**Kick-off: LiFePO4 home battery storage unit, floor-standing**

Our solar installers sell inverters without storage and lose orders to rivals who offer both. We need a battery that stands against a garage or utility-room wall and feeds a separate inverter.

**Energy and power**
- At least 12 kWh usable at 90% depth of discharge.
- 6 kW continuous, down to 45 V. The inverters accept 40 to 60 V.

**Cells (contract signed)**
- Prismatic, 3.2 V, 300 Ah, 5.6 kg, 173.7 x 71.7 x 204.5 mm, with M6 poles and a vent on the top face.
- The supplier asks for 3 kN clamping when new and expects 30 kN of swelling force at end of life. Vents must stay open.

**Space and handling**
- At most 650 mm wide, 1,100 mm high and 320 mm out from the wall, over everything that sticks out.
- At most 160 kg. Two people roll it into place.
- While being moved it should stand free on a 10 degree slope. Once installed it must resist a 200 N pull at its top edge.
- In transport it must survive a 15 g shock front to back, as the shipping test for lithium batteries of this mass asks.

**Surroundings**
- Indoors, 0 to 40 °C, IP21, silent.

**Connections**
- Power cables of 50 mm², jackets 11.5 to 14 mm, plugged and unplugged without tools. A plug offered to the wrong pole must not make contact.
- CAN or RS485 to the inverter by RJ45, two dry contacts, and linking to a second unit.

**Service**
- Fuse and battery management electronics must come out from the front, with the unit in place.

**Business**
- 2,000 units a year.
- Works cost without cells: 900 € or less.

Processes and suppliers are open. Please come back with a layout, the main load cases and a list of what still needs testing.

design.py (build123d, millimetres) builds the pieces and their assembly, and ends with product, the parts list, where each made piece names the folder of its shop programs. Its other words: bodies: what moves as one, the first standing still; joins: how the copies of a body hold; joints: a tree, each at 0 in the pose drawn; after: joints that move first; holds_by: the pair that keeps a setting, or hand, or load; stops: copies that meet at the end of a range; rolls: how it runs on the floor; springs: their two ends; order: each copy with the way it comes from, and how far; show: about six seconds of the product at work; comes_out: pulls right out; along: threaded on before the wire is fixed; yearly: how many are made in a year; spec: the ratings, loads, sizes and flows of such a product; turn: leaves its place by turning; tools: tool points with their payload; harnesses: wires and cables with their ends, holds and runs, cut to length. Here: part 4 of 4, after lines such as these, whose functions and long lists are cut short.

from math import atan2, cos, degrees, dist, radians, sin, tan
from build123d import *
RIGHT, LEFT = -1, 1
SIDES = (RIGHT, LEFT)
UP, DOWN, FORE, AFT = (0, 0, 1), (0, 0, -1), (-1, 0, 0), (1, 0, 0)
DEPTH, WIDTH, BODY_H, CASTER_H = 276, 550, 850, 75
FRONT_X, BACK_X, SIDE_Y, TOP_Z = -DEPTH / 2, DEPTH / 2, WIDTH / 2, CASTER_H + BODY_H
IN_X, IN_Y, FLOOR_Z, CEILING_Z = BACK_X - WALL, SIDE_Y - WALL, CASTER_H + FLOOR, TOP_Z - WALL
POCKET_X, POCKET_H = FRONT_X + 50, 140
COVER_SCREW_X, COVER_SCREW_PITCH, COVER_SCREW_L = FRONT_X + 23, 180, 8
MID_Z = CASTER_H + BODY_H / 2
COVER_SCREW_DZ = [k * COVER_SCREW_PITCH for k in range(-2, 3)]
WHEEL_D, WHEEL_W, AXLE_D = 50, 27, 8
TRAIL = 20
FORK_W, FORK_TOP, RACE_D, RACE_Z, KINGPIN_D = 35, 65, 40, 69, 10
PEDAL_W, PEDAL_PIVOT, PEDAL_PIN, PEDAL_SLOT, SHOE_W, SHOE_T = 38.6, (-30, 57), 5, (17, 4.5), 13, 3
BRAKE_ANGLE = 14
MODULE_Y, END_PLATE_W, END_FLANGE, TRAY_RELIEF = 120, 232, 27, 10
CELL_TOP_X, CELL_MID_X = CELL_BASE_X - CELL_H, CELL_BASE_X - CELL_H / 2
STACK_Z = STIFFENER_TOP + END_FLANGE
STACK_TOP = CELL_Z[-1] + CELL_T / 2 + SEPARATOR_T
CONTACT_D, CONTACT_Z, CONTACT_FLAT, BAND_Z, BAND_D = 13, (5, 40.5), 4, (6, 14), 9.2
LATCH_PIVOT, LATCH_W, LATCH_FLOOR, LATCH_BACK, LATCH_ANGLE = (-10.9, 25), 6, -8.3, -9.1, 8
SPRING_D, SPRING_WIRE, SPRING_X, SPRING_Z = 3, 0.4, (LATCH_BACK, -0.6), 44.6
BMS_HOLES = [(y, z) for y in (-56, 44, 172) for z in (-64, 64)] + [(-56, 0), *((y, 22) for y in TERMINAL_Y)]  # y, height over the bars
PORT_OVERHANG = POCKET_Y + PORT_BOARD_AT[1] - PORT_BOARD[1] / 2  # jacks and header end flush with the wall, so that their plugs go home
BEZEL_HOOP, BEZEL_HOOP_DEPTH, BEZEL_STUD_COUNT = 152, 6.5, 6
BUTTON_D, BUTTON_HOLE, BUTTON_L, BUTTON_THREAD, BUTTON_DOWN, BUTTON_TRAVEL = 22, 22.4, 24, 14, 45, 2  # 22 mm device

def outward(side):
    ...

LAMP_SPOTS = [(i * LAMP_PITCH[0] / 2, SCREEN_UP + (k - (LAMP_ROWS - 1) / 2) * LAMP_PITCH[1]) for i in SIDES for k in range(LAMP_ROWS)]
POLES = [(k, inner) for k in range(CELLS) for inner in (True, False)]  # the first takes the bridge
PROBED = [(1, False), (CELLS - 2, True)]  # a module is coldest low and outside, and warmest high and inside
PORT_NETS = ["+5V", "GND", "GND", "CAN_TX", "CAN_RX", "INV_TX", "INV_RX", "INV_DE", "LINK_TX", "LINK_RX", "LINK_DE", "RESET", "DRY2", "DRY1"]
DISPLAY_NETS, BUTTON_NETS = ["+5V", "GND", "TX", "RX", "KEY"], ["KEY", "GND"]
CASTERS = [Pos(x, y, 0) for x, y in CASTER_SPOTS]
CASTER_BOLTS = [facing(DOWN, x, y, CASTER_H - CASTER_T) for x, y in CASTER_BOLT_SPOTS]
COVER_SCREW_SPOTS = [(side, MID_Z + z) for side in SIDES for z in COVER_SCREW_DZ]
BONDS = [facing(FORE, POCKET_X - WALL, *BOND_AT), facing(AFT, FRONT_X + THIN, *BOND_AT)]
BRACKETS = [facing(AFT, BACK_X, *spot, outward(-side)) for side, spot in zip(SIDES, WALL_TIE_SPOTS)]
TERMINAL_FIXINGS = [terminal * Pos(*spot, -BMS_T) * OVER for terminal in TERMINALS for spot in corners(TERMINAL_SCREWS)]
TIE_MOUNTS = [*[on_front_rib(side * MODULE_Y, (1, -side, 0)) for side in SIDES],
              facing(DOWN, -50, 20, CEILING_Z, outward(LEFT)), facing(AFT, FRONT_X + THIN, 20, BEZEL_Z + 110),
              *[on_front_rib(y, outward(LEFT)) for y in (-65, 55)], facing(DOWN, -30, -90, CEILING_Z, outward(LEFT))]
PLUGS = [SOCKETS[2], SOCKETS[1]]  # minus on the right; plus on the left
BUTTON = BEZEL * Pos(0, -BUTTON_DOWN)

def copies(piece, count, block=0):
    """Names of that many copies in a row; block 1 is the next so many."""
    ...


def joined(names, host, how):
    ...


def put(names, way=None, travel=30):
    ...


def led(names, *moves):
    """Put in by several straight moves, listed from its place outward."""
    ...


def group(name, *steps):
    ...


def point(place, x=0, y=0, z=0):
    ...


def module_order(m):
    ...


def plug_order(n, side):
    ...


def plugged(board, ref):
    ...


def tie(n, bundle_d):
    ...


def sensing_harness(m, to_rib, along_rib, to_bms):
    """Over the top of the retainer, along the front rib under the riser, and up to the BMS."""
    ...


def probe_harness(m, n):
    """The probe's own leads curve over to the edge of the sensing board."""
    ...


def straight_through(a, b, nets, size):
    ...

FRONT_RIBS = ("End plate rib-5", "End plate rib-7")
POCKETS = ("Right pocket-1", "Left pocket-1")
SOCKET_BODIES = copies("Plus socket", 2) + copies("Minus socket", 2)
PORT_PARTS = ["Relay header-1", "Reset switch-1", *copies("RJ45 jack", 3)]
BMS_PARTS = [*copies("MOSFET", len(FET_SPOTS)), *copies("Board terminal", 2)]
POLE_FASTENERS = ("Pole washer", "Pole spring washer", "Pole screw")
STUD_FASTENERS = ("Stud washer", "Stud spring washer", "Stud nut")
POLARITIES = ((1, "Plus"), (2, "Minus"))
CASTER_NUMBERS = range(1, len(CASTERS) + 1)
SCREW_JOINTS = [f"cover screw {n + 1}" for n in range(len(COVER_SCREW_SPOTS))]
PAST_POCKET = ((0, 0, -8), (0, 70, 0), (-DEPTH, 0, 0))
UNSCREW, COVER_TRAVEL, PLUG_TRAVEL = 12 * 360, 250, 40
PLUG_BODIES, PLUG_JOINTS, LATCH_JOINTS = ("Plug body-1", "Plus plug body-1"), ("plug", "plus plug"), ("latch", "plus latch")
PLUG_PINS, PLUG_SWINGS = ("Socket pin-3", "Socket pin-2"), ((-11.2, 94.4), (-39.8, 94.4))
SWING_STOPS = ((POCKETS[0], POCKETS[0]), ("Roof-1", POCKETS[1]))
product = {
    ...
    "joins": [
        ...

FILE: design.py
        # Cup and contact are silver-brazed by torch, and plated as one
        *[join for n, body in enumerate(PLUG_BODIES, 1) for join in (
            [f"Crimp cup-{n}", f"Plug contact-{n}", "solder"], [body, f"Plug contact-{n}", "overmould"], [body, f"Crimp cup-{n}", "overmould"],
            [f"Latch pin-{n}", body, "press"], [f"Cable seal-{n}", f"Rear cover-{n}", "press"])],
        ["Cover seal-1", "Seal ledge-1", "glue"], ["Cover liner-1", "Front cover-1", "glue"], ["Window-1", "Bezel-1", "glue"],
        *joined(copies("Light pipe", len(LAMP_SPOTS)), "Bezel-1", "press"),
        ["LCD-1", "Display board-1", "solder"], *joined(PORT_PARTS, "Port board-1", "solder"),
        *[[mount, host, "glue"] for mount, host in zip(copies("Tie mount", len(TIE_MOUNTS)), (*FRONT_RIBS, "Roof-1", "Front cover-1", *FRONT_RIBS, "Roof-1"))],
    ],
    "joints": [
        *[joint for n, caster in zip(CASTER_NUMBERS, CASTERS) for joint in (
            {"name": f"swivel {n}", "type": "hinge", "on": "cabinet", "moves": f"fork {n}", "at": point(caster, z=FORK_TOP), "axis": UP},
            {"name": f"wheel {n}", "type": "hinge", "on": f"fork {n}", "moves": f"wheel {n}", "at": point(caster, 0, -TRAIL, WHEEL_D / 2), "axis": AFT},
            {"name": f"brake {n}", "type": "hinge", "on": f"fork {n}", "moves": f"pedal {n}", "at": point(caster, 0, *PEDAL_PIVOT), "axis": AFT,
             "range": [0, BRAKE_ANGLE], "holds_by": [f"Caster pedal-{n}", f"Caster fork-{n}"]})],
        *[joint for m, (plug, latch, side) in enumerate(zip(PLUG_JOINTS, LATCH_JOINTS, SIDES)) for joint in (
            {"name": plug, "type": "turn-slide", "on": "cabinet", "moves": plug, "at": point(PLUGS[m], z=sum(BAND_Z) / 2), "axis": outward(side), "comes_out": True,
             "range": {"slide": [0, PLUG_TRAVEL], "turn": PLUG_SWINGS[m]}, "after": {latch: LATCH_ANGLE}, "holds_by": [f"Crown band-{m + 1}", PLUG_PINS[m]]},
            {"name": latch, "type": "hinge", "on": plug, "moves": latch, "at": point(PLUGS[m], LATCH_PIVOT[0], 0, LATCH_PIVOT[1]), "axis": (0, 0, -side),
             "range": [0, LATCH_ANGLE]})],
        *[{"name": f"bracket {n}", "type": "hinge", "on": "cabinet", "moves": f"bracket {n}", "at": point(bracket), "axis": AFT,
           "holds_by": [f"Bracket spring washer-{n}", f"Wall bracket-{n}"]} for n, bracket in enumerate(BRACKETS, 1)],
        *[{"name": name, "type": "screw", "on": "cabinet", "moves": name, "at": [COVER_SCREW_X, side * IN_Y, z], "axis": outward(side), "pitch": 0.7,
           "range": [0, UNSCREW], "comes_out": True} for name, (side, z) in zip(SCREW_JOINTS, COVER_SCREW_SPOTS)],
        # The cover has no guide: two hands lift it off its seal and take it away, as far as its leads reach
        {"name": "cover", "type": "slide", "on": "cabinet", "moves": "cover", "at": [COVER_SCREW_X, 0, MID_Z], "axis": FORE, "range": [0, COVER_TRAVEL],
         "after": dict.fromkeys(SCREW_JOINTS, UNSCREW), "comes_out": True},
        {"name": "button", "type": "slide", "on": "cover", "moves": "button", "at": point(BUTTON), "axis": AFT, "range": [0, BUTTON_TRAVEL]},
    ],
    "stops": [
        *[{"joint": f"brake {n}", "at": angle, "between": [f"Caster pedal-{n}", f"Caster {part}-{n}"]} for n in CASTER_NUMBERS for angle, part in ((0, "fork"), (BRAKE_ANGLE, "wheel"))],
        *[stop for m, (plug, latch, socket) in enumerate(zip(PLUG_JOINTS, LATCH_JOINTS, ("Minus socket-1", "Plus socket-2"))) for stop in (
            {"joint": f"{plug}.slide", "at": 0, "between": [PLUG_BODIES[m], socket]},
            *[{"joint": f"{plug}.turn", "at": angle, "between": [f"Rear cover-{m + 1}", wall]} for angle, wall in zip(PLUG_SWINGS[m], SWING_STOPS[m])],
            *[{"joint": latch, "at": angle, "between": [f"Plug latch-{m + 1}", PLUG_BODIES[m]]} for angle in (0, LATCH_ANGLE)])],
        {"joint": "button", "at": BUTTON_TRAVEL, "between": ["Button cap-1", "Button body-1"]},
    ],
    "springs": [{"copy": f"Latch spring-{m + 1}", "from": [LATCH_JOINTS[m], point(plug, SPRING_X[0], 0, SPRING_Z)],
                 "to": [PLUG_JOINTS[m], point(plug, SPRING_X[1], 0, SPRING_Z)]} for m, plug in enumerate(PLUGS)],
    # The only supply is the cell string: 51.2 V, 150 A, through the bars, the 200 A fuse in plus and the MOSFETs in minus.
    # From a feed of its own, fused at 1 A on the right sensing board, the BMS makes 12 V for its gate driver, then 5 V, 0.5 A for
    # the port board's relays and isolated CAN and RS485 drivers and for the display. Each of the three makes its own 3.3 V.
    # Cell taps and the four temperature probes reach the BMS by the sensing harnesses, the button by way of the display board.
    "harnesses": [
        *[probe_harness(m, n) for m in range(2) for n in range(len(PROBED))],
        sensing_harness(0, 135, 60, 105), sensing_harness(1, 135, 70, 145),
        {"name": "Ports", "after": "Terminal bolt-1",
         "ends": {"bms": plugged("BMS board-1", "J3"), "ports": plugged("Port board-1", "J1")},
         "holds": {"roof": tie(7, 5.2)},
         "runs": [{"via": ["bms", 80, "roof", 85, "ports"], "cover": "braid"}],
         "wires": straight_through("bms", "ports", PORT_NETS, "AWG26")},
        {"name": "Display", "after": "Bridge link-1",
         "ends": {"bms": plugged("BMS board-1", "J4"), "display": plugged("Display board-1", "J1")},
         "holds": {"roof": tie(3, 3.8), "cover": {**tie(4, 3.8), "after": "@cover"}},
         "runs": [{"via": ["bms", 100, "roof", 380, (-55, 170, 900), (-90, 195, 895), (-125, 170, 890), "cover", 110, "display"], "cover": "braid"}],
         "wires": straight_through("bms", "display", DISPLAY_NETS, "AWG26 silicone")},
        {"name": "Button", "after": "Display screw-1",
         "ends": {"button": {"on": "Button body-1", "by": "lead", "at": point(BUTTON, z=BUTTON_L), "out": AFT, "row": outward(LEFT), "pitch": 4},
                  "display": plugged("Display board-1", "J2")},
         "runs": [["button", 50, "display"]],
         "wires": straight_through("button", "display", BUTTON_NETS, "AWG26")},
        {"name": "Cover earth", "after": "Bridge link-1",
         "ends": {end: {"on": stud, "by": "ring M4", "at": point(bond), "out": DOWN} for end, stud, bond in zip(("cabinet", "cover"), copies("Bond stud", 2), BONDS)},
         "runs": [["cabinet", 380, (-100, 242, 800), (-100, 246, 680), (-122, 212, 680), (-126, 228, 800), "cover"]],
         "wires": [["PE", "cabinet.1", "cover.1", "2.5 mm2 green-yellow flex"]]},
    ],
    "rolls": {"along": [0, 1, 0], "wheels": [[f"wheel {n}", f"Caster wheel-{n}"] for n in CASTER_NUMBERS]},
    "order": [
        # The weldment
        put("Base-1"), put(copies("Caster nut", len(CASTER_BOLTS)), UP),
        group("front stiffener", put("Stiffener-1"), put(copies("Module nut", 4), AFT)),
        put("@front stiffener", UP), put("Stiffener-2", UP), put(copies("Outrigger guide", 2), DOWN),
        group("hanger", put("Board hanger-1"), put(copies("Port standoff", 4), UP)),
        *[step for m, side in enumerate(SIDES) for step in (
            group(f"back rail {m + 1}", put(f"Back rail-{m + 1}"), put(copies("Module nut", 2, m + 2), AFT)),
            group(f"cover rail {m + 1}", put(f"Cover rail-{m + 1}"), put(copies("Cover nut", len(COVER_SCREW_DZ), m), outward(-side))),
            group(f"lug {m + 1}", put(f"Plate lug-{m + 1}"), put(copies("Plate nut", 2, m), AFT)),
            group(f"pocket {m + 1}", put(POCKETS[m]), put(copies("Socket nut", 4, m) + copies("Socket nut", 4, m + 2) + ["Earth stud-1"] * m, outward(-side)),
                  put(f"@lug {m + 1}", outward(-side)), put("Bond stud-1", AFT) if side == LEFT else put("@hanger", UP, 40)))],
        group("shell", put("Shell-1"), put(copies("Wall tie nut", 2), FORE, DEPTH),
              put("@back rail 1", FORE, DEPTH), put("@back rail 2", FORE, DEPTH)),
        put("@shell", AFT, DEPTH), put("@cover rail 1", FORE), put("@cover rail 2", FORE),
        put("@pocket 1", UP, POCKET_H + 20), put("@pocket 2", UP, POCKET_H + 20),
        group("roof", put("Roof-1"), put("Seal ledge-1", DOWN)),
        put("@roof", UP, 50), put("Cover seal-1", FORE),
        *[put(copies(piece, 2), AFT) for piece in ("Wall bracket", "Bracket spring washer", "Bracket bolt")],
        *[put(name, outward(LEFT)) for name in (*copies("Earth washer", 2), "Earth spring washer-1", "Earth nut-1")],
        *[put([f"Caster {part}-{n}" for part in ("plate", "fork", "wheel", "pedal")], DOWN) for n in CASTER_NUMBERS],
        put(copies("Caster spring washer", len(CASTER_BOLTS)), DOWN), put(copies("Caster bolt", len(CASTER_BOLTS)), DOWN),
        group("ports", put("Port board-1"), put(PORT_PARTS, UP)),
        led("@ports", (0, PORT_OVERHANG, 0), *PAST_POCKET), led(copies("Port screw", 4), *PAST_POCKET),
        led(["Tie mount-3", "Tie mount-7"], (0, 0, -20), (-DEPTH, 0, 0)),
        # Modules: the cabinet lies on its back, and a hoist lowers each straight in, poles up, by two eye bolts M6 in its hoist nuts
        *[group(f"post {n}", put(f"Post stud-{n}"), put(f"Post-{n}", AFT)) for n in range(1, 5)],
        *module_order(0), *module_order(1),
        *[put(copies(piece, 4), FORE, 50) for piece in ("Module washer", "Module bolt")],
        *[put(copies(piece, 4, 1), FORE, DEPTH) for piece in ("Module washer", "Module bolt")],
        # Electronics, sockets and bars; the bridge link is still out, so no current can flow between the two posts
        group("sink", put("Heat sink-1"), put("Thermal pad-1", AFT)),
        group("BMS", put("BMS board-1"), put(BMS_PARTS, FORE), put(copies("Terminal screw", len(TERMINAL_FIXINGS)), AFT), put(copies("Sink spacer", 4), FORE),
              put("@sink", FORE), put(copies("Sink screw", 4), AFT)),
        group("electronics", put("Electronics plate-1"), put(copies("BMS standoff", len(BMS_HOLES)) + copies("Post nut", 4, 1), AFT),
              put("@BMS", FORE), put(copies("BMS screw", len(BMS_HOLES)), FORE), put("@post 3", FORE), put("@post 4", FORE),
              put(copies("Post spring washer", 4, 1), FORE), put(copies("Post screw", 4, 1), FORE)),
        led("@electronics", (0, 0, 4), (-DEPTH, 0, 0)),  # over the terminal links
        put(copies("Plate spring washer", 4), FORE), put(copies("Plate screw", 4), FORE),
        *[group(f"{pole_name} riser", put(f"Riser-{n}"), {**put(f"{pole_name} riser sleeve-1"), "along": f"Riser-{n}"}) for n, pole_name in POLARITIES],
        *[group(f"{pole_name} link", put(f"Socket link-{n}"), {**put(f"{pole_name} link sleeve-1"), "along": f"Socket link-{n}"}) for n, pole_name in POLARITIES],
        *[put(f"@{pole_name} {bar}", FORE, DEPTH) for bar in ("riser", "link") for _, pole_name in POLARITIES],
        *[put(copies(piece, 2), FORE) for piece in STUD_FASTENERS], put(["Plus hood-1", "Minus hood-1"], FORE, 50),
        put(copies("Terminal washer", 2), FORE), put(copies("Terminal spring washer", 2), FORE), put(copies("Terminal bolt", 2), FORE), put("Bolt hood-1", FORE, DEPTH),
        put("Fuse-1", FORE, DEPTH), *[put(copies(piece, 2, 1), FORE) for piece in STUD_FASTENERS], put("Fuse hood-1", FORE, DEPTH),
        *[step for k, (body, side) in enumerate(zip(SOCKET_BODIES, 2 * SIDES)) for step in (
            group(f"socket {k + 1}", put(f"Socket pin-{k + 1}"), put(body, outward(side)), put(f"Touch cap-{k + 1}", outward(side))),
            put(f"@socket {k + 1}", outward(side), 100), put(copies("Socket screw", 4, k), outward(side)))],
        *[group(f"{pole_name} rail", put(f"Socket rail-{n}"), put(f"{pole_name} sleeve-1", outward(LEFT), 400)) for n, pole_name in POLARITIES],
        put("@Minus rail", FORE, 100), put("@Plus rail", FORE, 100),
        put(copies("Tail washer", 4), FORE), put(copies("Tail bolt", 4), FORE),
        *[led(names, (20, 0, 0), (0, 0, rise), (-120, 0, 0)) for k, rise in enumerate((22, -22))
          for names in (copies("Tail washer", 2, k + 2), copies("Tail spring washer", 2, k), copies("Tail nut", 2, k))],
        # The bridge link is the service break: it closes the string last, behind the two lowest sensing tabs, and comes out before any hood does
        led("Bridge link-1", (0, 0, 30), (-60, 0, 0)),
        *[put([copies(piece, len(POLES), m)[0] for m in range(2)], FORE) for piece in POLE_FASTENERS],
        # Cover and display
        group("screen", put("Display board-1"), put("LCD-1", FORE)),
        group("display", put("Bezel-1"), put(["Window-1", *copies("Light pipe", len(LAMP_SPOTS))], FORE), put(["Button body-1", "Button cap-1"], FORE),
              put("Button nut-1", AFT), put("@screen", AFT), put(copies("Display screw", 4), AFT)),
        group("cover", put("Front cover-1"), put([*copies("Bezel stud", BEZEL_STUD_COUNT), "Bond stud-2"], FORE), put(["Cover liner-1", "Tie mount-4"], AFT, 40), put("@display", AFT, 40),
              put([*copies("Bezel washer", BEZEL_STUD_COUNT), "Bond spring washer-2"], AFT), put([*copies("Bezel nut", BEZEL_STUD_COUNT), "Bond nut-2"], AFT)),
        put("Bond spring washer-1", FORE), put("Bond nut-1", FORE), put("@cover", FORE, 60),
        *[put(copies("Cover screw", len(COVER_SCREW_DZ), m), outward(side)) for m, side in enumerate(SIDES)],
        *plug_order(1, RIGHT), *plug_order(2, LEFT),
    ],
    "show": [
        {"move": {"roll": 200}, "seconds": 1},
        {"move": {"bracket 1": 90, "bracket 2": -90, **{f"swivel {n}": 90 for n in CASTER_NUMBERS}}, "seconds": 0.6},
        {"move": {f"brake {n}": BRAKE_ANGLE for n in CASTER_NUMBERS}, "seconds": 0.4},
        {"move": {"button": BUTTON_TRAVEL}, "seconds": 0.2},
        {"move": {"button": 0}, "seconds": 0.2},
        {"light": True, "seconds": 0.4},
        {"move": {"plug.turn": 60}, "seconds": 0.5},
        {"move": {"plug.turn": 0, **dict.fromkeys(LATCH_JOINTS, LATCH_ANGLE)}, "seconds": 0.5},
        {"move": {f"{plug}.slide": PLUG_TRAVEL for plug in PLUG_JOINTS}, "seconds": 0.6},
        {"move": dict.fromkeys(SCREW_JOINTS, UNSCREW), "seconds": 0.6},
        {"move": {"cover": COVER_TRAVEL}, "seconds": 1.4},
    ],
    "spec": {
        "size": [DEPTH, WIDTH, TOP_Z], "grams": 143000,
        "volts": 51.2, "amps": 150, "ka": 6, "watts_lost": 115, "cooling": "AN", "ip": "IP21",  # fault current and losses are estimates
        "mates": [["Cell-1", "prismatic 280"], ["Fuse-1", "strip fuse 61"], ["Post stud-3", "strip holder 61"], ["Post stud-1", "stud M8"],
                  ["Earth stud-1", "stud M6"], ["Button body-1", "22 mm device"], ["Bezel-1", "22 mm hole"]],
        # It is lifted by forks or slings under the base, between the casters.
        # Each stack is clamped at 3 kN. These two forces act together and cancel through the tie rods; listed singly
        "loads": [{"on": f"{end} end plate-1", "newtons": 3000, "way": way, "at": [CELL_MID_X, -MODULE_Y, z]} for end, way, z in (("Upper", UP, STACK_TOP), ("Lower", DOWN, STACK_Z))],
        "swap": {"pull": outward(RIGHT), "grip": "Plug body-1", "release": "latch", "live": False, "tools": False},
    },
}
